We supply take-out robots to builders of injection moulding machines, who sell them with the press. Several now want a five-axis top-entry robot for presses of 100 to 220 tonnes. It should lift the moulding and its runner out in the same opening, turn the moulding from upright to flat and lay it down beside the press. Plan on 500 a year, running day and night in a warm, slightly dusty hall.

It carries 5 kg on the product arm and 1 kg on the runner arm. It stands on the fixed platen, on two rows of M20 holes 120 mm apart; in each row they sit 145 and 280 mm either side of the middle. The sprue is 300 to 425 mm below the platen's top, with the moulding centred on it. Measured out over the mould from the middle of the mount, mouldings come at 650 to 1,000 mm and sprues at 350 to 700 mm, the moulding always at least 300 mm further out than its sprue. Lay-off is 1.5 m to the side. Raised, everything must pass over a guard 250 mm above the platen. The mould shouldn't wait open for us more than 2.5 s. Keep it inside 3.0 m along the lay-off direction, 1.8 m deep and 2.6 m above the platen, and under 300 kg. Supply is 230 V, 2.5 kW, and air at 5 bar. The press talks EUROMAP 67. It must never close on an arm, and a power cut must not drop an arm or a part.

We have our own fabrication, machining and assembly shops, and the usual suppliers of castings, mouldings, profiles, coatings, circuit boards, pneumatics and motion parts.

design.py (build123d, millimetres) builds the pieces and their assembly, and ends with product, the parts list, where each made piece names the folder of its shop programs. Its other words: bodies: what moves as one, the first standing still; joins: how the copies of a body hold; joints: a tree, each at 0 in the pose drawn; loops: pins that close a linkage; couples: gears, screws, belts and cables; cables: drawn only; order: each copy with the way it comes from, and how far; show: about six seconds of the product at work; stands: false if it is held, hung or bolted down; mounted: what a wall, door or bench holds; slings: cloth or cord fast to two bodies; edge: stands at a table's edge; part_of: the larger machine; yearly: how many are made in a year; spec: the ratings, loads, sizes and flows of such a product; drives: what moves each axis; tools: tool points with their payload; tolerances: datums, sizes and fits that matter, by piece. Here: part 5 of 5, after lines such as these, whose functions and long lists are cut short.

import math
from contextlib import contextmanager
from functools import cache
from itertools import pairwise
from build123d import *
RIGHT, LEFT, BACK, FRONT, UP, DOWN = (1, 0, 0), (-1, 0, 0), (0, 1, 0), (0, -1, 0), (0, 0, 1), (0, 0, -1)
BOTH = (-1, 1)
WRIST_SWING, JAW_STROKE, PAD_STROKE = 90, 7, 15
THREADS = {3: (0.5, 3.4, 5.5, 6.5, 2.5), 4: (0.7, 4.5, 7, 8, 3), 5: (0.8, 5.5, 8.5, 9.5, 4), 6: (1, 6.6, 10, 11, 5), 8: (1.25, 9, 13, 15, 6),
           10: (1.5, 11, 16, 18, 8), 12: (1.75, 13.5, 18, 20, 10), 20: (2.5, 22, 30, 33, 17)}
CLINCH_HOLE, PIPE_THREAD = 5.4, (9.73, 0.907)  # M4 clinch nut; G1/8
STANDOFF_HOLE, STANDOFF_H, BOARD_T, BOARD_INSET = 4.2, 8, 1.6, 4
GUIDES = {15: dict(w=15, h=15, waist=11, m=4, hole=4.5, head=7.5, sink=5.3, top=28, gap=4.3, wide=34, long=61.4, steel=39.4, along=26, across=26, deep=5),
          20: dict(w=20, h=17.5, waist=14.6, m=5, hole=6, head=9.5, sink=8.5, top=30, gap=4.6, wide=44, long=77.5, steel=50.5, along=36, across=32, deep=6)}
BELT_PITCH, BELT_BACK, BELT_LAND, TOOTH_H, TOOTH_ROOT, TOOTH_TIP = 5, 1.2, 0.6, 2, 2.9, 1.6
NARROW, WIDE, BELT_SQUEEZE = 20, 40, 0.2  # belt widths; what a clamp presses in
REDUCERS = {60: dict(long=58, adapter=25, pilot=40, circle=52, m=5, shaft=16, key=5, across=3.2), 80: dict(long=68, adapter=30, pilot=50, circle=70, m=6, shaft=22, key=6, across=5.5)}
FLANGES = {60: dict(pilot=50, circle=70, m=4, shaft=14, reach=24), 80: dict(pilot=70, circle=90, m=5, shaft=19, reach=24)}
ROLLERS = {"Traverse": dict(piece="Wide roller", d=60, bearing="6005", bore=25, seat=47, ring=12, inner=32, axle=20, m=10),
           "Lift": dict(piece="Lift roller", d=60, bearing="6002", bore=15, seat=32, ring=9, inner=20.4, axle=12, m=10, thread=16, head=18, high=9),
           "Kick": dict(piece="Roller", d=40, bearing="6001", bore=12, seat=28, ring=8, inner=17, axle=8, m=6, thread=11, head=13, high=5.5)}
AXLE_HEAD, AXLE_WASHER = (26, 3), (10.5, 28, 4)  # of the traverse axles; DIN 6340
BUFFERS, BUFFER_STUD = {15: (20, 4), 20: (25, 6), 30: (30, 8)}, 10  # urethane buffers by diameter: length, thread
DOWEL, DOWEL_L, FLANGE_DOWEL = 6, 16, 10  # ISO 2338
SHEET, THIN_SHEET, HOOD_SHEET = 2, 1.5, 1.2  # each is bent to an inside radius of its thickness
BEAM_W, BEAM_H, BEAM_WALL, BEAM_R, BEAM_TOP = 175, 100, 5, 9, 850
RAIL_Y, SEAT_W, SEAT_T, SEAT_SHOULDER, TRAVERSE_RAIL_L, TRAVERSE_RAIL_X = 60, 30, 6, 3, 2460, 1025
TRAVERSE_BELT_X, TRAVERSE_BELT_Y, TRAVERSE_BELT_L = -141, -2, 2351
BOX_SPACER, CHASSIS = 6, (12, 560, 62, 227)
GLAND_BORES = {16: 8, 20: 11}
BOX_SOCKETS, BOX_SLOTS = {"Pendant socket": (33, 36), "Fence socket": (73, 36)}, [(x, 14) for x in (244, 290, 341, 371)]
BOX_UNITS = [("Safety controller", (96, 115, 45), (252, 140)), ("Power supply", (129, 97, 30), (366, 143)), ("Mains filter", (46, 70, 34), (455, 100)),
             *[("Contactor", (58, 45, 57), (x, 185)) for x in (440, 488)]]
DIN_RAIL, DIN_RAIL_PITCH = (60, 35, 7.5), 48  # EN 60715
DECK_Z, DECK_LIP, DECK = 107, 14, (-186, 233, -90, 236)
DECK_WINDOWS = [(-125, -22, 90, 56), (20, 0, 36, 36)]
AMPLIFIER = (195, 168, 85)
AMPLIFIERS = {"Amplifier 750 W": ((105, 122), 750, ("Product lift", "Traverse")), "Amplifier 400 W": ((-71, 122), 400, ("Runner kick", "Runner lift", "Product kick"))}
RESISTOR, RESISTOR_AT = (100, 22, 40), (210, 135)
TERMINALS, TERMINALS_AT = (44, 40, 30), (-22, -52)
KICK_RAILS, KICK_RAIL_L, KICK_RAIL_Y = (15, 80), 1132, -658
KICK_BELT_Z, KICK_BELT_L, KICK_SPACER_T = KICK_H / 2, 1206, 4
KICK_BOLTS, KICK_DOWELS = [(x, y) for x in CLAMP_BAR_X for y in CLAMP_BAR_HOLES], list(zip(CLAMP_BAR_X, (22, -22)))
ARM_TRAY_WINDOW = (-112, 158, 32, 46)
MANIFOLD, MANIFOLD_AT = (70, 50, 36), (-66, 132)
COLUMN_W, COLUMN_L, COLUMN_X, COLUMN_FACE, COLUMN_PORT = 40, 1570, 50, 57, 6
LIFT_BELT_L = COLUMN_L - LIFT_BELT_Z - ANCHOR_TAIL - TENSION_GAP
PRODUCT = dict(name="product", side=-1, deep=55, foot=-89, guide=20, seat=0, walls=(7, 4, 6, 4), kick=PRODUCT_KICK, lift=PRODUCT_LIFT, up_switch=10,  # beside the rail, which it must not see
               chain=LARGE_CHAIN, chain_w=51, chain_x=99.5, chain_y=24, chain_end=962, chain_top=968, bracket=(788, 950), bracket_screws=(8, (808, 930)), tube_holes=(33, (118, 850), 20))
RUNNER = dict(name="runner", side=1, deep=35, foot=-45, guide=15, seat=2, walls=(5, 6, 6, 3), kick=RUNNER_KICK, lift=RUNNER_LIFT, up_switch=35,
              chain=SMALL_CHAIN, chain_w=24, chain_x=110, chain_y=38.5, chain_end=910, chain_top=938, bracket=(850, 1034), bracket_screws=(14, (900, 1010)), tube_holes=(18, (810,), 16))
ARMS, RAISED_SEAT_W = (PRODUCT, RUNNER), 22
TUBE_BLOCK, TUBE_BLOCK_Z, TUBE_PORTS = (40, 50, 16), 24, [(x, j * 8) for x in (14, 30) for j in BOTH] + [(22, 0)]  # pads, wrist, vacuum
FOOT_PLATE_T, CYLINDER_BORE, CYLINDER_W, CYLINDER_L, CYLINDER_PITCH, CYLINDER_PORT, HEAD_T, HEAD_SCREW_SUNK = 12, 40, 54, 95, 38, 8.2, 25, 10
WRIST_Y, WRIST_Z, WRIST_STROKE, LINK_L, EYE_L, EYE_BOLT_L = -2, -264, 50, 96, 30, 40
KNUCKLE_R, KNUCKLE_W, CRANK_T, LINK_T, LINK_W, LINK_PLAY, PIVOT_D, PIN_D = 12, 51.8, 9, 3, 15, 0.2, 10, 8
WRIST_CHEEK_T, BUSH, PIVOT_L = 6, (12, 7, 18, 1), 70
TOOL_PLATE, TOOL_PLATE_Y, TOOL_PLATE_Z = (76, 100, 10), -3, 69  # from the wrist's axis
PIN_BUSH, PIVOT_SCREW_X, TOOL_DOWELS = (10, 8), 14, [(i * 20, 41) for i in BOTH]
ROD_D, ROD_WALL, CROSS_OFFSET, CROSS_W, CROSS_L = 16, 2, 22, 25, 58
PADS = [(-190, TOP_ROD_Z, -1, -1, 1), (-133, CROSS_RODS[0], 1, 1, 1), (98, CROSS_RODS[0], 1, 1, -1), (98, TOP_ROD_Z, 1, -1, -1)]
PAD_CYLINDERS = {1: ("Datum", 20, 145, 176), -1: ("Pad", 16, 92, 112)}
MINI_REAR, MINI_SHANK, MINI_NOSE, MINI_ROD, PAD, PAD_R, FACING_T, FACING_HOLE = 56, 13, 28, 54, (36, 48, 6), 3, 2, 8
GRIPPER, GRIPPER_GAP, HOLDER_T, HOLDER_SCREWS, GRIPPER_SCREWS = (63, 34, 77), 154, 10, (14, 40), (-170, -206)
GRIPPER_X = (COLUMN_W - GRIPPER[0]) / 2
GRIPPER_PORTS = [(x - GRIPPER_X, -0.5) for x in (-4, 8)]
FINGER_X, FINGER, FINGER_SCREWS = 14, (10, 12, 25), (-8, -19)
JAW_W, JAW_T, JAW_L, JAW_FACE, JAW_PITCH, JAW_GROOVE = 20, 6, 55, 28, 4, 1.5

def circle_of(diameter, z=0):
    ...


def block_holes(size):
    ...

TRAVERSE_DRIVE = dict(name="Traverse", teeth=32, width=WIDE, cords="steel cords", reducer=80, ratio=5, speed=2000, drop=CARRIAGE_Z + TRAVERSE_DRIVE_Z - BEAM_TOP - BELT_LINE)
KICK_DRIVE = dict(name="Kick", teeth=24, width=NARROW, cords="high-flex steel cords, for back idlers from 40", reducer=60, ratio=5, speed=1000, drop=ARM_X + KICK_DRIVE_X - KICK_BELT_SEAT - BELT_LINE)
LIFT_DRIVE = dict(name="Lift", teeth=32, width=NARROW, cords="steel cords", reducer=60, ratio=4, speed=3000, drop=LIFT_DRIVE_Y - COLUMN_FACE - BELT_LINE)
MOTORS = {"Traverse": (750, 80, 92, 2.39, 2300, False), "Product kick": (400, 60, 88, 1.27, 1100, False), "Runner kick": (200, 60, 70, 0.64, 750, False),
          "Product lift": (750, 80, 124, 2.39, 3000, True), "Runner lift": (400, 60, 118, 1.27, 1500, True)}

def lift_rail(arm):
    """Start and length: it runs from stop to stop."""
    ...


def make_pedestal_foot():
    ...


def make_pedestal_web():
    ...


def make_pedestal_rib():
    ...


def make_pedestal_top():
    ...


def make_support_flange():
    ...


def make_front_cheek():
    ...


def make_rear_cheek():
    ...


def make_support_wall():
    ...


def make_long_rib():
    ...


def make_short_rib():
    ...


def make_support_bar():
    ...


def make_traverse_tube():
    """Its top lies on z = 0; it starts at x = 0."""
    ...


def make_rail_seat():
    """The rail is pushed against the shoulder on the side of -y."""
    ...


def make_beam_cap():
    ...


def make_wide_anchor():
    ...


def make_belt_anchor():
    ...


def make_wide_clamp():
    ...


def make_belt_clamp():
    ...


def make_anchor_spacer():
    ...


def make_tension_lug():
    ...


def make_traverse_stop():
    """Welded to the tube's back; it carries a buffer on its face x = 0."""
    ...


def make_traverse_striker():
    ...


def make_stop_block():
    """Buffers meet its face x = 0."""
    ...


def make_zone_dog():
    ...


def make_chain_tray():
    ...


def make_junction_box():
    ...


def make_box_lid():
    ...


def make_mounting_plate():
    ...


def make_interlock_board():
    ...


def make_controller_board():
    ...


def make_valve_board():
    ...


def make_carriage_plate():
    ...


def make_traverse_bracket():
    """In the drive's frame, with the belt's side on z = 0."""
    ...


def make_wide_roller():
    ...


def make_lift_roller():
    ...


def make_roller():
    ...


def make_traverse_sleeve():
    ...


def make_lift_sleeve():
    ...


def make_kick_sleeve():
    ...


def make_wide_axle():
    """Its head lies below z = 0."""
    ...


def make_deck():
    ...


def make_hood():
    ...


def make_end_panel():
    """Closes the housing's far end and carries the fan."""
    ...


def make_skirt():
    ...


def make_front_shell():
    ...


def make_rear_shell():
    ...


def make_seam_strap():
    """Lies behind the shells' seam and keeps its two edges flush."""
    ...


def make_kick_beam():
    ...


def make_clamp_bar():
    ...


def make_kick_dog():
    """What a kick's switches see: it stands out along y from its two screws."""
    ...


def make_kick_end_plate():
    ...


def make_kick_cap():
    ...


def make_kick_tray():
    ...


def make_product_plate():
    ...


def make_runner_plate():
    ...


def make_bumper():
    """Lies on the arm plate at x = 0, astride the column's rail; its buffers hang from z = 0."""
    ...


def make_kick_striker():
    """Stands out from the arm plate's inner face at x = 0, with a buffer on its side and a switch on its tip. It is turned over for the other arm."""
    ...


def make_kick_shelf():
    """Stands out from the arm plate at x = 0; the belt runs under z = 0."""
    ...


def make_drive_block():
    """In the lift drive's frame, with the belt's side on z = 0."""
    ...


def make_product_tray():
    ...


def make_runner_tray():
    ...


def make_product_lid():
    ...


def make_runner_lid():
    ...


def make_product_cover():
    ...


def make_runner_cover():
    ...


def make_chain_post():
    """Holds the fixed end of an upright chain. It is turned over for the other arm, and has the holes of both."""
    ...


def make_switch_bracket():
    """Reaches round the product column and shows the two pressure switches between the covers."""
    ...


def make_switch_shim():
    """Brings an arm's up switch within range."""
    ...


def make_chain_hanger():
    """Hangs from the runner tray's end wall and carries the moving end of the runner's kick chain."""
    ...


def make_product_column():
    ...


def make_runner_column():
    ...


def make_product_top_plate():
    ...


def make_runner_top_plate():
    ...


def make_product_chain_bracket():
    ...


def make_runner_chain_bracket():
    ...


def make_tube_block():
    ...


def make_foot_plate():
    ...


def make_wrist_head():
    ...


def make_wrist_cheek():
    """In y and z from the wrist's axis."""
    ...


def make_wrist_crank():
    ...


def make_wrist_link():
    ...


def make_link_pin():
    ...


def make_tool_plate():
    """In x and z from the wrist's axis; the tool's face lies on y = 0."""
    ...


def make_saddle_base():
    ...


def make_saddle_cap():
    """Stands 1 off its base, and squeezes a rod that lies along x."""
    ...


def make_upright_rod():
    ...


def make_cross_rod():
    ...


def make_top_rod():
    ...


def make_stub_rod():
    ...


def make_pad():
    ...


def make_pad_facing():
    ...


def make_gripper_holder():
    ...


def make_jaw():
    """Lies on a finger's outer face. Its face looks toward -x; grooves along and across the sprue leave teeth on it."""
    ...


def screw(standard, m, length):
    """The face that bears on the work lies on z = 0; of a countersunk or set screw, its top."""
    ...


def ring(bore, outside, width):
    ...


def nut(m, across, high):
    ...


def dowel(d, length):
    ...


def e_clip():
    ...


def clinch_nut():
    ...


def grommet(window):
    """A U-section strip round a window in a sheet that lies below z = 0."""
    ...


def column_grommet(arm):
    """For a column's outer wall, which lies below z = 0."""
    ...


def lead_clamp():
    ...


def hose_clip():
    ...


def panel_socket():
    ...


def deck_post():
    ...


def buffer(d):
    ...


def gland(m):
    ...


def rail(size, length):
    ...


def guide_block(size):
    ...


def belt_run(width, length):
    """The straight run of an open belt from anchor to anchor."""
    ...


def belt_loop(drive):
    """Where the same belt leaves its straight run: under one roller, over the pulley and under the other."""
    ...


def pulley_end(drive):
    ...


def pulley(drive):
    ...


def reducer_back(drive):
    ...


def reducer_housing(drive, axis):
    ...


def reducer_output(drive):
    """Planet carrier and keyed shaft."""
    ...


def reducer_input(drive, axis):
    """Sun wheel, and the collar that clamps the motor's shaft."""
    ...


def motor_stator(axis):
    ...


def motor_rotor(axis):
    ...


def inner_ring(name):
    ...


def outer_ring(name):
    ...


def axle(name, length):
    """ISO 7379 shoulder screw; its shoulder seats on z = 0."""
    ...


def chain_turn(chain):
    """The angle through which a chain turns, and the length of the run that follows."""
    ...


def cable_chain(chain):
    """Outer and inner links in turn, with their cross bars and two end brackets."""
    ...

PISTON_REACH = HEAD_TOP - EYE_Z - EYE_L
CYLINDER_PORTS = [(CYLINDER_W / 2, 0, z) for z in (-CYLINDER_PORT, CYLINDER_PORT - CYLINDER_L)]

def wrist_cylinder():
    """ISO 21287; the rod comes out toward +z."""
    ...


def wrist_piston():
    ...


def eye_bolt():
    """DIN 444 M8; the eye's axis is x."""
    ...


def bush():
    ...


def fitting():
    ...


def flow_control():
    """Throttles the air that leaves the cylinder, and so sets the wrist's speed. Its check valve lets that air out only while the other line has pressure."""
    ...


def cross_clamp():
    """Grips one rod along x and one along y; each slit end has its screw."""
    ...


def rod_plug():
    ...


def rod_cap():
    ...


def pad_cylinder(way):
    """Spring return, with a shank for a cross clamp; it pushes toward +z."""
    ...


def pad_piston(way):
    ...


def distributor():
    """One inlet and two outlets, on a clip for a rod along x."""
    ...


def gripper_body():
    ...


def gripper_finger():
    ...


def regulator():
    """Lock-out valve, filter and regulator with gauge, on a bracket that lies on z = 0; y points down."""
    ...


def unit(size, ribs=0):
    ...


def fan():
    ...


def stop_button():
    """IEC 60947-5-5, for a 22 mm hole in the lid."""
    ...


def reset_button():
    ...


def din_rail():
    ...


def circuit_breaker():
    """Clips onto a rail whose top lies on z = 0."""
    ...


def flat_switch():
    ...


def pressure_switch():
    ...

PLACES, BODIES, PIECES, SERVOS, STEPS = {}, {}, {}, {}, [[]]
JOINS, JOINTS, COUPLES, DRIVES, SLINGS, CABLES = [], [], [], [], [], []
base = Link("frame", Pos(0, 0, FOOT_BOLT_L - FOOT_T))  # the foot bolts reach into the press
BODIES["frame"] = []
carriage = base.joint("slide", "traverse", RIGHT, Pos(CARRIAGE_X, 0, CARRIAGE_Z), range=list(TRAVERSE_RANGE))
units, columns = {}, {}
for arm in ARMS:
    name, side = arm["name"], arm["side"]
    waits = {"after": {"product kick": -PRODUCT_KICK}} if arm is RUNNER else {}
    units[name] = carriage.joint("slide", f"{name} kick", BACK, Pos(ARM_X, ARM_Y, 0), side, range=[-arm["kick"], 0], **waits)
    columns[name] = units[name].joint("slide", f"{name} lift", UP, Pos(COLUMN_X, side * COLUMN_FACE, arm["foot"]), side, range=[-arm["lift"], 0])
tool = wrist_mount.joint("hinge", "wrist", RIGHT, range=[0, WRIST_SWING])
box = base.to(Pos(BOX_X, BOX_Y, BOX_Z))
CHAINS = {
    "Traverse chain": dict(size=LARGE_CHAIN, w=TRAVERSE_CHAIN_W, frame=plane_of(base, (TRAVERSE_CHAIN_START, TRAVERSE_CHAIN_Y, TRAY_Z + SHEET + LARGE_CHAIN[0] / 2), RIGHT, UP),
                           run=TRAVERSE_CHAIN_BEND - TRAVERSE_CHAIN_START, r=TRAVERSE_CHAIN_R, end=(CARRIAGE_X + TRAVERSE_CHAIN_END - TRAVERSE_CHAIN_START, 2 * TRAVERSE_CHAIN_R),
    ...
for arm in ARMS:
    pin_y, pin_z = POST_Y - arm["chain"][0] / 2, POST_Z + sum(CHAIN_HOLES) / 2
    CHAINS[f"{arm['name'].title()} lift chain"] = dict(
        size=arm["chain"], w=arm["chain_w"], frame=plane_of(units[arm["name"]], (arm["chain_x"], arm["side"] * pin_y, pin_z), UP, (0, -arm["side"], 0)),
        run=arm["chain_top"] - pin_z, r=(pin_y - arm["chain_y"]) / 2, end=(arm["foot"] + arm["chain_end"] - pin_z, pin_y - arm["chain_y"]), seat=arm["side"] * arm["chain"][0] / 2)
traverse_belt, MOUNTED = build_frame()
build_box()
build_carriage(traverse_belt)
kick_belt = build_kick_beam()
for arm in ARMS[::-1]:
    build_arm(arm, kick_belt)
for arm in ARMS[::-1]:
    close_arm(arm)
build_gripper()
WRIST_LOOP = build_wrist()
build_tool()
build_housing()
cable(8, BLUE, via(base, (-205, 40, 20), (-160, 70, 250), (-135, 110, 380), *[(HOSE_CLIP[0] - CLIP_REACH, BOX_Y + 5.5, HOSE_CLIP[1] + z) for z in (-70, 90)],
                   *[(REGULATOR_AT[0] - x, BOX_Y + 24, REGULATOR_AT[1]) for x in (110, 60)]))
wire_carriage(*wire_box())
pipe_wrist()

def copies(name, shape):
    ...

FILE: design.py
if __name__ == "__main__":
    assembly = Compound(children=[
        *copies("Pedestal foot", make_pedestal_foot()),  # Pedestal foot
        *copies("Pedestal web", make_pedestal_web()),  # Pedestal web
        *copies("Pedestal rib", make_pedestal_rib()),  # Pedestal rib
        *copies("Pedestal top", make_pedestal_top()),  # Pedestal top
        *copies("Support flange", make_support_flange()),  # Support flange
        *copies("Front cheek", make_front_cheek()),  # Front cheek
        *copies("Support wall", make_support_wall()),  # Support wall
        *copies("Long rib", make_long_rib()),  # Long rib
        *copies("Short rib", make_short_rib()),  # Short rib
        *copies("Rear cheek", make_rear_cheek()),  # Rear cheek
        *copies("Support bar", make_support_bar()),  # Support bar
        *copies("Traverse tube", make_traverse_tube()),  # Traverse tube
        *copies("Rail seat", make_rail_seat()),  # Rail seat
        *copies("Wide anchor", make_wide_anchor()),  # Wide anchor
        *copies("Wide clamp", make_wide_clamp()),  # Wide clamp
        *copies("Tension lug", make_tension_lug()),  # Tension lug
        *copies("Zone dog", make_zone_dog()),  # Zone dog
        *copies("Chain tray", make_chain_tray()),  # Chain tray

        *copies("Junction box", make_junction_box()),  # Junction box
        *copies("Mounting plate", make_mounting_plate()),  # Mounting plate
        *copies("Interlock board", make_interlock_board()),  # Interlock board
        *copies("Box lid", make_box_lid()),  # Box lid
        *copies("Carriage plate", make_carriage_plate()),  # Carriage plate
        *copies("Traverse stop", make_traverse_stop()),  # Traverse stop
        *copies("Traverse striker", make_traverse_striker()),  # Traverse striker
        *copies("Beam cap", make_beam_cap()),  # Beam cap
        *copies("Traverse bracket", make_traverse_bracket()),  # Traverse bracket
        *copies("Wide roller", make_wide_roller()),  # Wide roller
        *copies("Traverse sleeve", make_traverse_sleeve()),  # Traverse sleeve
        *copies("Wide axle", make_wide_axle()),  # Wide axle
        *copies("Kick beam", make_kick_beam()),  # Kick beam
        *copies("Stop block", make_stop_block()),  # Stop block
        *copies("Kick dog", make_kick_dog()),  # Kick dog
        *copies("Clamp bar", make_clamp_bar()),  # Clamp bar
        *copies("Anchor spacer", make_anchor_spacer()),  # Anchor spacer
        *copies("Belt anchor", make_belt_anchor()),  # Belt anchor
        *copies("Belt clamp", make_belt_clamp()),  # Belt clamp
        *copies("Kick end plate", make_kick_end_plate()),  # Kick end plate
        *copies("Kick tray", make_kick_tray()),  # Kick tray
        *copies("Kick cap", make_kick_cap()),  # Kick cap
        *copies("Runner plate", make_runner_plate()),  # Runner plate
        *copies("Roller", make_roller()),  # Roller
        *copies("Kick sleeve", make_kick_sleeve()),  # Kick sleeve
        *copies("Lift roller", make_lift_roller()),  # Lift roller
        *copies("Lift sleeve", make_lift_sleeve()),  # Lift sleeve
        *copies("Kick striker", make_kick_striker()),  # Kick striker
        *copies("Bumper", make_bumper()),  # Bumper
        *copies("Kick shelf", make_kick_shelf()),  # Kick shelf
        *copies("Runner column", make_runner_column()),  # Runner column
        *copies("Runner top plate", make_runner_top_plate()),  # Runner top plate
        *copies("Runner chain bracket", make_runner_chain_bracket()),  # Runner chain bracket
        *copies("Drive block", make_drive_block()),  # Drive block
        *copies("Runner tray", make_runner_tray()),  # Runner tray
        *copies("Valve board", make_valve_board()),  # Valve board
        *copies("Chain post", make_chain_post()),  # Chain post
        *copies("Chain hanger", make_chain_hanger()),  # Chain hanger
        *copies("Product plate", make_product_plate()),  # Product plate
        *copies("Switch shim", make_switch_shim()),  # Switch shim
        *copies("Product column", make_product_column()),  # Product column
        *copies("Product top plate", make_product_top_plate()),  # Product top plate
        *copies("Product chain bracket", make_product_chain_bracket()),  # Product chain bracket
        *copies("Product tray", make_product_tray()),  # Product tray
        *copies("Switch bracket", make_switch_bracket()),  # Switch bracket
        *copies("Runner lid", make_runner_lid()),  # Runner lid
        *copies("Runner cover", make_runner_cover()),  # Runner cover
        *copies("Product lid", make_product_lid()),  # Product lid
        *copies("Product cover", make_product_cover()),  # Product cover
        *copies("Gripper holder", make_gripper_holder()),  # Gripper holder
        *copies("Jaw", make_jaw()),  # Jaw
        *copies("Tube block", make_tube_block()),  # Tube block
        *copies("Foot plate", make_foot_plate()),  # Foot plate
        *copies("Wrist head", make_wrist_head()),  # Wrist head
        *copies("Wrist link", make_wrist_link()),  # Wrist link
        *copies("Link pin", make_link_pin()),  # Link pin
        *copies("Wrist crank", make_wrist_crank()),  # Wrist crank
        *copies("Wrist cheek", make_wrist_cheek()),  # Wrist cheek
        *copies("Tool plate", make_tool_plate()),  # Tool plate
        *copies("Saddle base", make_saddle_base()),  # Saddle base
        *copies("Cross rod", make_cross_rod()),  # Cross rod
        *copies("Saddle cap", make_saddle_cap()),  # Saddle cap
        *copies("Upright rod", make_upright_rod()),  # Upright rod
        *copies("Top rod", make_top_rod()),  # Top rod
        *copies("Stub rod", make_stub_rod()),  # Stub rod
        *copies("Pad", make_pad()),  # Pad
        *copies("Pad facing", make_pad_facing()),  # Pad facing
        *copies("Deck", make_deck()),  # Deck
        *copies("Controller board", make_controller_board()),  # Controller board
        *copies("Hood", make_hood()),  # Hood
        *copies("Skirt", make_skirt()),  # Skirt
        *copies("End panel", make_end_panel()),  # End panel
        *copies("Front shell", make_front_shell()),  # Front shell
        *copies("Rear shell", make_rear_shell()),  # Rear shell
        *copies("Seam strap", make_seam_strap()),  # Seam strap
        *copies("Traverse rail", rail(20, TRAVERSE_RAIL_L)),  # Traverse rail
        *copies("Traverse belt", belt_run(WIDE, TRAVERSE_BELT_L)),  # Traverse belt
        *copies("Clinch nut", clinch_nut()),  # Clinch nut
        *copies("Nut M4", nut(4, 7, 3.2)),  # Nut M4
        *copies("Gland M20", gland(20)),  # Gland M20
        *copies("Gland nut M20", nut(20, 24, 4)),  # Gland nut M20
        *copies("Gland M16", gland(16)),  # Gland M16
        *copies("Gland nut M16", nut(16, 20, 4)),  # Gland nut M16
        *copies("Spacer", ring(5.3, 10, BOX_SPACER)),  # Spacer
        *copies("Standoff", ring(3, STANDOFF_HOLE, STANDOFF_H)),  # Standoff
        *copies("DIN rail", din_rail()),  # DIN rail
        *copies("Circuit breaker", circuit_breaker()),  # Circuit breaker
        *copies("Safety controller", unit(BOX_UNITS[0][1])),  # Safety controller
        *copies("Mains filter", unit(BOX_UNITS[2][1])),  # Mains filter
        *copies("Contactor", unit(BOX_UNITS[3][1])),  # Contactor
        *copies("Power supply", unit(BOX_UNITS[1][1])),  # Power supply
        *copies("Stop button", stop_button()),  # Stop button
        *copies("Reset button", reset_button()),  # Reset button
        *copies("Stop button nut", ring(22, 29, 6)),  # Stop button nut
        *copies("Pendant socket", panel_socket()),  # Pendant socket
        *copies("Fence socket", panel_socket()),  # Fence socket
        *copies("Filter regulator", regulator()),  # Filter regulator
        *copies("Hose clip", hose_clip()),  # Hose clip
        *copies("Guide block 20", guide_block(20)),  # Guide block 20
        *copies("Proximity switch", flat_switch()),  # Proximity switch
        *copies("Dowel 6x16", dowel(DOWEL, DOWEL_L)),  # Dowel 6x16
        *copies("Dowel 10x20", dowel(10, 20)),  # Dowel 10x20
        *copies("Buffer 30", buffer(30)),  # Buffer 30
        *copies("Buffer 20", buffer(20)),  # Buffer 20
        *copies("Traverse reducer", reducer_housing(TRAVERSE_DRIVE, "Traverse")),  # Traverse reducer
        *copies("Traverse reducer input", reducer_input(TRAVERSE_DRIVE, "Traverse")),  # Traverse reducer input
        *copies("Traverse reducer output", reducer_output(TRAVERSE_DRIVE)),  # Traverse reducer output
        *copies("Traverse motor", motor_stator("Traverse")),  # Traverse motor
        *copies("Traverse motor rotor", motor_rotor("Traverse")),  # Traverse motor rotor
        *copies("Traverse pulley", pulley(TRAVERSE_DRIVE)),  # Traverse pulley
        *copies("Shaft washer", ring(5.5, 28, SHEET)),  # Shaft washer
        *copies("Bearing 6005 outer ring", outer_ring("Traverse")),  # Bearing 6005 outer ring
        *copies("Bearing 6005 inner ring", inner_ring("Traverse")),  # Bearing 6005 inner ring
        *copies("Bearing 6001 outer ring", outer_ring("Kick")),  # Bearing 6001 outer ring
        *copies("Bearing 6001 inner ring", inner_ring("Kick")),  # Bearing 6001 inner ring
        *copies("Axle 12x40", axle("Lift", 40)),  # Axle 12x40
        *copies("Axle washer", ring(*AXLE_WASHER)),  # Axle washer
        *copies("Traverse belt loop", belt_loop(TRAVERSE_DRIVE)),  # Traverse belt loop
        *copies("Traverse chain", cable_chain(CHAINS["Traverse chain"])),  # Traverse chain
        *copies("Kick rail", rail(15, KICK_RAIL_L)),  # Kick rail
        *copies("Guide block 15", guide_block(15)),  # Guide block 15
        *copies("Buffer 15", buffer(15)),  # Buffer 15
        *copies("Kick belt", belt_run(NARROW, KICK_BELT_L)),  # Kick belt
        *copies("Bearing 6002 outer ring", outer_ring("Lift")),  # Bearing 6002 outer ring
        *copies("Bearing 6002 inner ring", inner_ring("Lift")),  # Bearing 6002 inner ring
        *copies("Axle 8x65", axle("Kick", 65)),  # Axle 8x65
        *copies("Axle 8x40", axle("Kick", 40)),  # Axle 8x40
        *copies("Runner rail", rail(15, lift_rail(RUNNER)[1])),  # Runner rail
        *copies("Lift belt", belt_run(NARROW, LIFT_BELT_L)),  # Lift belt
        *copies("Runner lift reducer", reducer_housing(LIFT_DRIVE, "Runner lift")),  # Runner lift reducer
        *copies("Runner lift reducer input", reducer_input(LIFT_DRIVE, "Runner lift")),  # Runner lift reducer input
        *copies("Runner lift reducer output", reducer_output(LIFT_DRIVE)),  # Runner lift reducer output
        *copies("Runner lift motor", motor_stator("Runner lift")),  # Runner lift motor
        *copies("Runner lift motor rotor", motor_rotor("Runner lift")),  # Runner lift motor rotor
        *copies("Lift pulley", pulley(LIFT_DRIVE)),  # Lift pulley
        *copies("Lift belt loop", belt_loop(LIFT_DRIVE)),  # Lift belt loop
        *copies("Runner kick reducer", reducer_housing(KICK_DRIVE, "Runner kick")),  # Runner kick reducer
        *copies("Runner kick reducer input", reducer_input(KICK_DRIVE, "Runner kick")),  # Runner kick reducer input
        *copies("Runner kick reducer output", reducer_output(KICK_DRIVE)),  # Runner kick reducer output
        *copies("Runner kick motor", motor_stator("Runner kick")),  # Runner kick motor
        *copies("Runner kick motor rotor", motor_rotor("Runner kick")),  # Runner kick motor rotor
        *copies("Kick pulley", pulley(KICK_DRIVE)),  # Kick pulley
        *copies("Kick belt loop", belt_loop(KICK_DRIVE)),  # Kick belt loop
        *copies("Tray grommet", grommet(ARM_TRAY_WINDOW)),  # Tray grommet
        *copies("Runner column grommet", column_grommet(RUNNER)),  # Runner column grommet
        *copies("Product column grommet", column_grommet(PRODUCT)),  # Product column grommet
        *copies("Valve manifold", unit(MANIFOLD, 5)),  # Valve manifold
        *copies("Product rail", rail(20, lift_rail(PRODUCT)[1])),  # Product rail
        *copies("Product lift reducer", reducer_housing(LIFT_DRIVE, "Product lift")),  # Product lift reducer
        *copies("Product lift reducer input", reducer_input(LIFT_DRIVE, "Product lift")),  # Product lift reducer input
        *copies("Product lift reducer output", reducer_output(LIFT_DRIVE)),  # Product lift reducer output
        *copies("Product lift motor", motor_stator("Product lift")),  # Product lift motor
        *copies("Product lift motor rotor", motor_rotor("Product lift")),  # Product lift motor rotor
        *copies("Product kick reducer", reducer_housing(KICK_DRIVE, "Product kick")),  # Product kick reducer
        *copies("Product kick reducer input", reducer_input(KICK_DRIVE, "Product kick")),  # Product kick reducer input
        *copies("Product kick reducer output", reducer_output(KICK_DRIVE)),  # Product kick reducer output
        *copies("Product kick motor", motor_stator("Product kick")),  # Product kick motor
        *copies("Product kick motor rotor", motor_rotor("Product kick")),  # Product kick motor rotor
        *copies("Pressure switch", pressure_switch()),  # Pressure switch
        *copies("Runner kick chain", cable_chain(CHAINS["Runner kick chain"])),  # Runner kick chain
        *copies("Runner lift chain", cable_chain(CHAINS["Runner lift chain"])),  # Runner lift chain
        *copies("Product kick chain", cable_chain(CHAINS["Product kick chain"])),  # Product kick chain
        *copies("Product lift chain", cable_chain(CHAINS["Product lift chain"])),  # Product lift chain
        *copies("Gripper", gripper_body()),  # Gripper
        *copies("Gripper finger", gripper_finger()),  # Gripper finger
        *copies("Push-in fitting", fitting()),  # Push-in fitting
        *copies("Wrist cylinder", wrist_cylinder()),  # Wrist cylinder
        *copies("Wrist piston", wrist_piston()),  # Wrist piston
        *copies("Flow control", flow_control()),  # Flow control
        *copies("Eye bolt", eye_bolt()),  # Eye bolt
        *copies("Lock nut", nut(8, 13, 4)),  # Lock nut
        *copies("E-clip", e_clip()),  # E-clip
        *copies("Dowel 10x70", dowel(PIVOT_D, PIVOT_L)),  # Dowel 10x70
        *copies("Pin bush", ring(PIN_D + 0.02, *PIN_BUSH)),  # Pin bush
        *copies("Flanged bush", bush()),  # Flanged bush
        *copies("Cross clamp", cross_clamp()),  # Cross clamp
        *copies("Rod plug", rod_plug()),  # Rod plug
        *copies("Tube distributor", distributor()),  # Tube distributor
        *copies("Rod cap", rod_cap()),  # Rod cap
        *copies("Datum cylinder", pad_cylinder(1)),  # Datum cylinder
        *copies("Datum piston", pad_piston(1)),  # Datum piston
        *copies("Pad cylinder", pad_cylinder(-1)),  # Pad cylinder
        *copies("Pad piston", pad_piston(-1)),  # Pad piston
        *copies("Lead clamp", lead_clamp()),  # Lead clamp
        *copies("Deck post", deck_post()),  # Deck post
        *copies("Large deck grommet", grommet(DECK_WINDOWS[0])),  # Large deck grommet
        *copies("Small deck grommet", grommet(DECK_WINDOWS[1])),  # Small deck grommet
        *copies("Amplifier 750 W", unit(AMPLIFIER, 12)),  # Amplifier 750 W
        *copies("Amplifier 400 W", unit(AMPLIFIER, 12)),  # Amplifier 400 W
        *copies("Braking resistor", unit(RESISTOR, 10)),  # Braking resistor
        *copies("Terminals", unit(TERMINALS, 6)),  # Terminals
        *copies("Fan", fan()),  # Fan
        *copies("Button screw M3x6", screw("ISO7380", 3, 6)),  # Button screw M3x6
        *copies("Button screw M4x6", screw("ISO7380", 4, 6)),  # Button screw M4x6
        *copies("Button screw M4x8", screw("ISO7380", 4, 8)),  # Button screw M4x8
        *copies("Button screw M4x10", screw("ISO7380", 4, 10)),  # Button screw M4x10
        *copies("Button screw M4x30", screw("ISO7380", 4, 30)),  # Button screw M4x30
        *copies("Button screw M5x6", screw("ISO7380", 5, 6)),  # Button screw M5x6
        *copies("Button screw M5x8", screw("ISO7380", 5, 8)),  # Button screw M5x8
        *copies("Button screw M5x10", screw("ISO7380", 5, 10)),  # Button screw M5x10
        *copies("Button screw M5x16", screw("ISO7380", 5, 16)),  # Button screw M5x16
        *copies("Button screw M10x16", screw("ISO7380", 10, 16)),  # Button screw M10x16
        *copies("Cap screw M4x6", screw("ISO4762", 4, 6)),  # Cap screw M4x6
        *copies("Cap screw M4x16", screw("ISO4762", 4, 16)),  # Cap screw M4x16
        *copies("Cap screw M4x20", screw("ISO4762", 4, 20)),  # Cap screw M4x20
        *copies("Cap screw M4x30", screw("ISO4762", 4, 30)),  # Cap screw M4x30
        *copies("Cap screw M4x40", screw("ISO4762", 4, 40)),  # Cap screw M4x40
        *copies("Cap screw M5x8", screw("ISO4762", 5, 8)),  # Cap screw M5x8
        *copies("Cap screw M5x10", screw("ISO4762", 5, 10)),  # Cap screw M5x10
        *copies("Cap screw M5x12", screw("ISO4762", 5, 12)),  # Cap screw M5x12
        *copies("Cap screw M5x14", screw("ISO4762", 5, 14)),  # Cap screw M5x14
        *copies("Cap screw M5x16", screw("ISO4762", 5, 16)),  # Cap screw M5x16
        *copies("Cap screw M5x20", screw("ISO4762", 5, 20)),  # Cap screw M5x20
        *copies("Cap screw M5x25", screw("ISO4762", 5, 25)),  # Cap screw M5x25
        *copies("Cap screw M5x120", screw("ISO4762", 5, 120)),  # Cap screw M5x120
        *copies("Cap screw M6x20", screw("ISO4762", 6, 20)),  # Cap screw M6x20
        *copies("Cap screw M6x25", screw("ISO4762", 6, 25)),  # Cap screw M6x25
        *copies("Cap screw M6x45", screw("ISO4762", 6, 45)),  # Cap screw M6x45
        *copies("Cap screw M8x25", screw("ISO4762", 8, 25)),  # Cap screw M8x25
        *copies("Cap screw M8x30", screw("ISO4762", 8, 30)),  # Cap screw M8x30
        *copies("Cap screw M8x35", screw("ISO4762", 8, 35)),  # Cap screw M8x35
        *copies("Cap screw M8x40", screw("ISO4762", 8, 40)),  # Cap screw M8x40
        *copies("Cap screw M10x20", screw("ISO4762", 10, 20)),  # Cap screw M10x20
        *copies("Cap screw M10x35", screw("ISO4762", 10, 35)),  # Cap screw M10x35
        *copies("Cap screw M12x40", screw("ISO4762", 12, 40)),  # Cap screw M12x40
        *copies("Cap screw M20x45", screw("ISO4762", 20, 45)),  # Cap screw M20x45
        *copies("Countersunk screw M3x10", screw("ISO10642", 3, 10)),  # Countersunk screw M3x10
        *copies("Countersunk screw M3x12", screw("ISO10642", 3, 12)),  # Countersunk screw M3x12
        *copies("Countersunk screw M3x16", screw("ISO10642", 3, 16)),  # Countersunk screw M3x16
        *copies("Countersunk screw M5x16", screw("ISO10642", 5, 16)),  # Countersunk screw M5x16
        *copies("Countersunk screw M5x20", screw("ISO10642", 5, 20)),  # Countersunk screw M5x20
        *copies("Countersunk screw M6x20", screw("ISO10642", 6, 20)),  # Countersunk screw M6x20
        *copies("Set screw M5x6", screw("ISO4026", 5, 6)),  # Set screw M5x6
    ])


# ================================================================ what each piece is
def made(material, finish, names):
    for name in names.split(", "):
        PIECES[name] = {"folder": name.lower().replace(" ", "_"), "material": material, "finish": finish}


def bought(name, what, material, finish, grams, *threads, **words):
    PIECES[name] = {"bought": what, "material": material, "finish": finish, "grams": grams, **({"threads": sum(threads, [])} if threads else {}), **words}


def thread(m, points, axis, length, male=False, pitch=None):
    """Threads that run from points against axis."""
    return [{"male": male, "d": m, "pitch": pitch or THREADS[m][0], "from": list(p), "to": list(Vector(p) - Vector(axis) * length)} for p in points]


WHITE, ORIGIN = "#f3f2ec paint", [(0, 0, 0)]
made("mild steel S235", WHITE, "Pedestal foot, Pedestal web, Pedestal rib, Pedestal top, Support flange, Front cheek, Rear cheek, Support wall, Long rib, Short rib, Support bar, Traverse tube, Rail seat, "
                            "Traverse stop")
made("steel DC01", WHITE, "Chain tray, Junction box, Box lid, Hood, End panel, Skirt, Kick tray, Product tray, Runner tray, Product lid, Runner lid, Chain hanger, Switch bracket, "
                          "Product chain bracket, Runner chain bracket")
made("galvanised steel DX51D", "zinc steel", "Zone dog, Kick dog, Mounting plate, Deck, Chain post, Seam strap")
made("mild steel S235", "zinc steel", "Wide clamp, Belt clamp, Jaw, Clamp bar")
made("free-cutting steel 11SMnPb30", "blackened steel", "Traverse sleeve, Lift sleeve, Kick sleeve")
made("steel C45", "blackened steel", "Wide axle")
made("case-hardening steel 16MnCr5", "blackened steel", "Link pin")
made("phosphor bronze", "phosphor bronze", "Wrist link")
made("aluminium 6063-T6", WHITE, "Kick beam, Product column, Runner column")
made("aluminium 6061-T6", WHITE, "Product top plate, Runner top plate")
made("aluminium 6061-T6", "aluminium", "Wide anchor, Belt anchor, Anchor spacer, Tension lug, Traverse striker, Stop block, Carriage plate, Traverse bracket, Wide roller, Lift roller, Roller, Kick end plate, "
                                       "Kick striker, Bumper, Product plate, Runner plate, Kick shelf, Drive block, Tube block, Foot plate, Wrist head, Wrist cheek, Wrist crank, Tool plate, Gripper holder, Switch shim")
made("aluminium 6063-T6", "aluminium", "Saddle base, Saddle cap, Upright rod, Cross rod, Top rod, Stub rod")
made("aluminium 6061-T6", "black anodised aluminium", "Pad")
made("rubber NBR", "black rubber", "Pad facing")
made("ABS", "#f3f2ec plastic", "Beam cap, Front shell, Rear shell, Kick cap, Product cover, Runner cover")
made("FR4", "green plastic", "Interlock board, Controller board, Valve board")

for name, standard in {"Nut M4": "ISO4032 M4", "Lock nut": "ISO4035 M8", "Clinch nut": "CLINCH M4", "Standoff": f"STANDOFF M3x{STANDOFF_H}", "E-clip": "DIN6799 6",
                       **{f"Dowel {size}": f"ISO2338 {size}" for size in (f"{DOWEL}x{DOWEL_L}", "10x20", f"{PIVOT_D}x{PIVOT_L}")}}.items():
    PIECES[name] = {"bought": standard}
for size, grams, grams_a_metre, rails in ((20, 300, 2210, {"Traverse": TRAVERSE_RAIL_L, "Product": lift_rail(PRODUCT)[1]}), (15, 180, 1450, {"Kick": KICK_RAIL_L, "Runner": lift_rail(RUNNER)[1]})):
    g, what = GUIDES[size], f"profile rail and carriage {size}, standard, rail cut to length"
    bought(f"Guide block {size}", what, "hardened steel", "steel", grams, thread(g["m"], [(*p, g["top"]) for p in block_holes(size)], UP, g["deep"]))
    for name, length in rails.items():
        bought(f"{name} rail", what, "hardened steel", "steel", round(grams_a_metre * length / 1000))
for drive, length, grams in ((TRAVERSE_DRIVE, TRAVERSE_BELT_L, 230), (KICK_DRIVE, KICK_BELT_L, 70), (LIFT_DRIVE, LIFT_BELT_L, 130)):
    name, width = drive["name"], drive["width"]
    for part, mm in (("belt", length), ("belt loop", 2 * drive["drop"])):
        bought(f"{name} {part}", f"{name.lower()} timing belt HTD 5M, open ended, {width} wide, {drive['cords']}", "rubber", "black rubber", round(mm * width / 250), flexible=True)
    bought(f"{name} pulley", f"timing pulley HTD 5M, {drive['teeth']} teeth, for a {width} belt, keyed", "aluminium", "aluminium", grams)
for axis, (watts, flange, _, torque, grams, brake) in MOTORS.items():
    drive = TRAVERSE_DRIVE if axis == "Traverse" else KICK_DRIVE if "kick" in axis else LIFT_DRIVE
    r, f, heavy = REDUCERS[drive["reducer"]], FLANGES[flange], drive["reducer"] == 80
    rpm = 60 * drive["speed"] * drive["ratio"] / (drive["teeth"] * BELT_PITCH)
    what = f"AC servo motor 200 V {watts} W, {torque} N m, for up to {rpm:.0f} rpm, flange {flange}, 17 bit absolute encoder without battery" + (", 24 V holding brake" if brake else "")
    bought(f"{axis} motor", what, "aluminium", "dark grey paint", round(0.75 * grams))
    bought(f"{axis} motor rotor", what, "steel", "steel", round(0.25 * grams))
    what = f"planetary reducer size {drive['reducer']}, {drive['ratio']}:1, sealed, taper roller output bearings for {r['across']} kN across, with input clamp for flange {flange}"
    bought(f"{axis} reducer", what, "steel", "steel", 1900 if heavy else 950, thread(r["m"], circle_of(r["circle"]), UP, 12), thread(f["m"], circle_of(f["circle"], reducer_back(drive)), DOWN, 12))
    bought(f"{axis} reducer input", what, "steel", "steel", 150 if heavy else 110)
    bought(f"{axis} reducer output", what, "steel", "steel", 650 if heavy else 300, thread(5, [(0, 0, pulley_end(drive) - 0.5)], UP, 12))
for name, (_, watts, axes) in AMPLIFIERS.items():
    bought(name, f"servo amplifier 230 V, {len(axes)} axes of {watts} W, with fuse, 24 V control supply, two-channel safe torque off, dynamic brakes and brake outputs", "aluminium", "dark grey plastic", 2300)
for kind, lengths in (("Traverse", ()), ("Kick", (40, 65)), ("Lift", (40,))):
    r = ROLLERS[kind]
    for part in ("inner", "outer"):
        PIECES[f"Bearing {r['bearing']} {part} ring"] = {"bought": f"BEARING {r['bearing']}"}
    for length in lengths:
        bought(f"Axle {r['axle']}x{length}", f"shoulder screw {r['axle']} x {length}, M{r['m']}, ISO 7379, 12.9", "alloy steel 12.9", "blackened steel",
               round((length + 18) * r["axle"] ** 2 / 160), thread(r["m"], ORIGIN, UP, r["thread"], True))
for name, chain in CHAINS.items():
    length = chain["run"] + math.pi * chain["r"] + chain_turn(chain)[1]
    bought(name, f"cable chain {chain['size'][0]} x {chain['w']}, radius {chain['r']:g}, {length:.0f} long, with end brackets and tie combs", "PA6", "#15171c plastic",
           round(length * (chain["w"] + chain["size"][0]) / 130), flexible=True)
for d, (length, m) in BUFFERS.items():
    bought(f"Buffer {d}", f"urethane rubber buffer {d} x {length}, 90 Shore A, with an M{m} x {BUFFER_STUD} stud", "rubber", "black rubber", round(d * d * length / 1000 + m * m / 8), thread(m, ORIGIN, UP, BUFFER_STUD, True))
for m in GLAND_BORES:
    bought(f"Gland M{m}", f"cable gland M{m} x 1.5, nylon", "PA6", "black plastic", m / 2, thread(m, ORIGIN, UP, 8, True, 1.5))
    bought(f"Gland nut M{m}", f"locknut M{m} x 1.5, nylon", "PA6", "black plastic", 2, thread(m, ORIGIN, DOWN, 4, False, 1.5))
bought("Shaft washer", "shaft end washer 5.5 x 28 x 2", "steel", "zinc steel", 9)
bought("Axle washer", "heavy washer DIN 6340, 10.5 x 28 x 4", "steel", "blackened steel", 16)
bought("Spacer", f"spacer sleeve 5.3 x 10 x {BOX_SPACER}", "aluminium", "aluminium", 1)
bought("Deck post", f"hexagon standoff M5 x {DECK_Z}, male-female", "aluminium", "aluminium", 25, thread(5, ORIGIN, UP, 10, True), thread(5, [(0, 0, DECK_Z)], UP, 12))
bought("Flanged bush", "flanged composite bush 10 x 12 x 7, flange 18", "mild steel strip with sintered bronze and PTFE lining", "tin-plated steel", 2.9)
bought("Pin bush", f"wrapped composite bush {PIN_D} x {PIN_BUSH[0]} x {PIN_BUSH[1]}", "mild steel strip with sintered bronze and PTFE lining", "tin-plated steel", 1.7)
bought("Eye bolt", f"eye bolt DIN 444 M8 x {EYE_BOLT_L}", "steel", "zinc steel", 25, thread(8, [(0, 0, EYE_BOLT_L)], UP, 22, True))
bought("Push-in fitting", "push-in pneumatic fitting M5, 4 mm tube, straight, slim, 10 bar", "brass", "#3a55b0 plastic", 4, thread(5, ORIGIN, UP, 4, True))
bought("Flow control", "flow control valve with pilot-operated check valve G1/8, exhaust air, for 4 mm tube, 10 bar", "brass", "#3a55b0 plastic", 35, thread(PIPE_THREAD[0], ORIGIN, UP, 5.5, True, PIPE_THREAD[1]))
bought("Hose clip", "P-clip for 8 mm hose, 12 wide, rubber lined, for M5", "steel", "zinc steel", 6)
bought("Lead clamp", "strain relief block for fourteen leads, split, for two M4 screws", "PA6", "black plastic", 36)
for name, (*_, length, width) in zip(("Tray grommet", "Large deck grommet", "Small deck grommet"), (ARM_TRAY_WINDOW, *DECK_WINDOWS)):
    bought(name, f"edge grommet strip for {SHEET} mm sheet, cut to a {length} x {width} window", "rubber EPDM", "black rubber", round((length + width) / 25, 1))
for arm in ARMS:
    bought(f"{arm['name'].title()} column grommet", f"rubber grommet for a {arm['tube_holes'][2]} hole in a {arm['walls'][1]} wall", "rubber EPDM", "black rubber", 1)
what = f"compact air cylinder, bore {CYLINDER_BORE}, stroke {WRIST_STROKE}, inside thread M8, self-adjusting end cushions, with two reed switches on one lead"
bought("Wrist cylinder", what, "aluminium", "aluminium", 460, thread(PIPE_THREAD[0], CYLINDER_PORTS, RIGHT, 6.5, False, PIPE_THREAD[1]))
bought("Wrist piston", what, "stainless steel", "steel", 140, thread(8, [(0, 0, PISTON_REACH)], UP, 14))
for way, (kind, bore, *_) in PAD_CYLINDERS.items():
    what = f"round air cylinder for tool frames, bore {bore}, stroke {PAD_STROKE}, shank {ROD_D}, spring return, rod that doesn't turn" + (", with reed switch" if way < 0 else "")
    bought(f"{kind} cylinder", what, "aluminium", "aluminium", 3 * bore)
    bought(f"{kind} piston", what, "stainless steel", "steel", 24 + bore, thread(3, [(0, 0, MINI_ROD)], UP, 10))
what = f"parallel gripper with air cylinder, bore 25, stroke {2 * JAW_STROKE}, with grip switch"
bought("Gripper", what, "aluminium", "aluminium", 370, thread(5, [(GRIPPER[0] / 2, 0, z + GRIPPER_GAP + GRIPPER[2]) for z in GRIPPER_SCREWS], RIGHT, 10),
       thread(5, [(*p, GRIPPER[2]) for p in GRIPPER_PORTS], UP, 5))
bought("Gripper finger", what, "steel", "steel", 32, thread(5, [(FINGER[0] / 2, 0, z) for z in FINGER_SCREWS], RIGHT, FINGER[0]))
bought("Cross clamp", "cross clamp for 16 mm rods, with its two screws", "aluminium", "aluminium", 75)
bought("Rod plug", "tube end plug for tube 16 x 2", "rubber", "black rubber", 1)
bought("Rod cap", "tube end cap for tube 16", "rubber", "black rubber", 3)
bought("Tube distributor", "push-in distributor, 1 to 2, for 4 mm tube, with rod clip", "PBT", "#c0281e plastic", 14)
bought("Filter regulator", "air filter and regulator with lockable shut-off and exhaust valve, gauge and twin outlet, 10 bar", "aluminium", "aluminium", 560)
bought("Valve manifold", "manifold of three double solenoid valves 24 V 1 W (one 5/3, two 5/2 with detent), with inlet check valve and vacuum ejector", "aluminium", "aluminium", 330)
bought("Pressure switch", "digital pressure switch 24 V", "PBT", "#d9d6c6 plastic", 45, thread(3, [(i * 10, 0, 0) for i in BOTH], DOWN, 6))
bought("Proximity switch", "flat inductive proximity switch 24 V, PNP 100 mA, range 4 mm on all metals", "PBT", "black plastic", 8)
bought("Circuit breaker", "circuit breaker 230 V 16 A, two poles, for DIN rail", "PA6", "light grey plastic", 240)
bought("DIN rail", f"top hat rail 35 x 7.5, EN 60715, {DIN_RAIL[0]} long", "steel", "zinc steel", 20)
bought("Safety controller", "safety controller 24 V, category 4, 16 inputs with cross-short detection, 8 outputs with delay, on wall feet", "PC", "yellow plastic", 300)
bought("Mains filter", "mains filter 250 V 16 A", "steel", "zinc steel", 260)
bought("Contactor", "miniature contactor 230 V 20 A, with mirror contact, 24 V 3 W coil", "PA6", "dark grey plastic", 225)
bought("Power supply", "mains supply unit on feet, 230 V to 24 V 108 W, with fuse", "aluminium", "aluminium", 340)
bought("Braking resistor", "braking resistor 50 ohm 100 W with thermal cut-out", "aluminium", "aluminium", 200)
bought("Terminals", "terminal block 230 V 24 A, six ways", "PA6", "light grey plastic", 70)
bought("Fan", "axial fan 80 x 80 x 25, 24 V, 2.4 W, 64 m3/h", "PBT", "black plastic", 74)
bought("Stop button", "emergency stop button 22 mm, 40 mm head, twist release, 2 NC", "PA6", "red plastic", 56, thread(22, ORIGIN, UP, 13, True, 1.5))
bought("Reset button", "push button 22 mm, flush, 1 NO", "PA6", "blue plastic", 35, thread(22, ORIGIN, UP, 13, True, 1.5))
for name, poles in zip(BOX_SOCKETS, (12, 4)):
    bought(name, f"panel socket M12, {poles} poles, 24 V, rear thread M16 x 1.5", "brass", "nickel", 22, thread(16, ORIGIN, UP, 10, True, 1.5))
bought("Stop button nut", "fixing ring M22 x 1.5", "PA6", "grey plastic", 4, thread(22, ORIGIN, DOWN, 6, False, 1.5))


def air_way(x, y):
    """Through the tube block, from fitting to fitting."""
    above, below = [columns["product"].point((COLUMN_W / 2 + x, y - PRODUCT["deep"] / 2, TUBE_BLOCK_Z + z)) for z in (TUBE_BLOCK[2] + 2, -2)]
    return {"of": "air", "bar": 5, "in": above, "out": below, "bore": 2}


def grip(closed):
    return {**{f"pad {k}": closed * PAD_STROKE for k in range(1, len(PADS) + 1)}, "jaw 1": closed * JAW_STROKE, "jaw 2": closed * JAW_STROKE}


# Pairs of dowels are reamed through both pieces at assembly. No reamer reaches through the kick beam's, so their places are held closely instead
TOLERANCES = {"together": [["Carriage plate", "Traverse bracket"], ["Wrist head", "Wrist cheek"], ["Wrist crank", "Tool plate"],
                           *[[f"{arm['name'].title()} plate", piece] for arm in ARMS for piece in ("Kick shelf", "Drive block")]],
              **{piece: {"features": [{"at": [x, y, z], "d": DOWEL, "size": "H7", "position": 0.015} for x, y in KICK_DOWELS]} for piece, z in (("Carriage plate", -3), ("Kick beam", 3))}}

product = {
    "name": "Five-axis take-out robot for injection moulding machines",
    "yearly": 500,
    "pieces": PIECES,
    "bodies": BODIES,
    "joins": JOINS,

    "joints": JOINTS,
    "loops": [WRIST_LOOP],
    "couples": COUPLES,
    "drives": DRIVES,
    "tools": [{"on": "Tool plate-1", "at": tool.point((0, TOOL_PLATE_Y, TOOL_PLATE_Z)), "payload_kg": 5},
              {"on": "Gripper-1", "at": columns["runner"].point((GRIPPER_X, -RUNNER["deep"] / 2, JAW_FACE / 2 - GRIPPER_GAP - GRIPPER[2] - JAW_L)), "payload_kg": 1}],
    "slings": SLINGS,
    # Supply rails
    #   230 V, 16 A from the press: breaker, filter, two contactors in series (box) > drive lead, 3G2.5 > terminals (carriage) > a 3G1.5 feed to each amplifier;
    #     the braking resistor is on the 750 W amplifier, the other has its own inside
    #   earth: the box's studs > mounting plate, lid, and the drive lead > terminals > studs of deck, hood and end panel; each motor through its power lead
    #   24 V, 4.5 A from the power supply (box) > 4 A fuse on the interlock board > safety controller, pendant, and the control lead > controller board > fan,
    #     the amplifiers' control supply and the brakes, and the signal leads > valve boards
    #   3.3 V, 0.5 A from the controller board's converter, and 5 V, 0.5 A from each other board's: processors and bus
    #   air, 5 bar from the lock-out valve and regulator: one hose to each manifold. The product arm's 5/3 valve feeds the wrist, one 5/2 the pads, the other the
    #     ejector, whose line ends in a plugged fitting at the wrist for suction tools; one switch reads its vacuum, the other the pads' pressure. The runner arm's
    #     feeds the gripper; its other outlets are plugged.
    # Each motor has an amplifier's axis, a power lead (4G0.75, 6.5 across; 750 W: 4.4 A rated, 13 A peak) and an encoder lead (6); the lifts also a brake lead (4.5).
    # All are chain leads, bent at 7.5 diameters or more. The controller holds the lifts to 2 g.
    # The drive lead and the control lead, 11 across, bend at 7.3 diameters in the traverse chain: both are chain cable rated for 7.
    # Stop circuit, two channels with test pulses into the safety controller: the box's and the pendant's stop buttons, the press's stop and its gates, the fence
    #   (fence socket), and the pendant's enabling switch, which permits 250 mm/s with a guard open. When one opens, RUN drops at once: the amplifiers brake to
    #   rest, and the valves' coils lose their supply, so that the wrist's check valves lock and pads and jaws stay as they are. After 0.5 s both safe torque off
    #   lines and both contactors drop and the lifts' brakes close (stop category 1). A stop button also opens two contacts to the press. Nothing starts again until
    #   the mirror contacts have closed and the reset button is pressed. When the mains fail, the amplifiers' dynamic brakes short the motors.
    # The press lead (EUROMAP 67) ends on the interlock board. The two arm-up switches and the zone switch, which is on outside the mould, each drive a
    #   force-guided relay there through a core of their own: "mould area free" closes only with both arms up or the carriage outside, whatever the program does.
    # The zone switch, the traverse's two limit switches and the fan go to the controller board. The valves, and the arm-up, kick limit, near, pressure, vacuum,
    #   wrist, pad and grip switches go to the valve board of their arm. The limit and arm-up switches are also the axes' origins. Pads that reach the end of
    #   their stroke hold no moulding: the robot then withholds its "enable mould closure".
    "cables": CABLES,
    "tolerances": TOLERANCES,
    "order": STEPS[0],
    "show": [{"move": {"traverse": -1395, "product kick": -420, "runner kick": -200}, "seconds": 1.2},
             {"move": {"product lift": -900, "runner lift": -890}, "seconds": 0.7},
             {"move": {"product kick": -500, "runner kick": -140}, "seconds": 0.3},
             {"move": grip(1), "seconds": 0.2},
             {"move": {"product kick": -420, "runner kick": -200}, "seconds": 0.3},
             {"move": {"product lift": 0, "runner lift": 0}, "seconds": 0.7},
             {"move": {"traverse": 250, "wrist": WRIST_SWING}, "seconds": 1.4},
             {"move": {"product lift": -500}, "seconds": 0.5},
             {"move": grip(0), "seconds": 0.2},
             {"move": {"product lift": 0, "wrist": 0, "traverse": 0, "product kick": 0, "runner kick": 0}, "seconds": 1}],
    "stands": False,
    "mounted": MOUNTED,
    "part_of": "injection moulding machine",
    "edge": [0, -1, BEAM_W / 2],  # the arms reach down past the platen
    "spec": {"grams": 240000, "volts": 230, "watts": 2500, "flows": [air_way(*port) for port in TUBE_PORTS]},
}
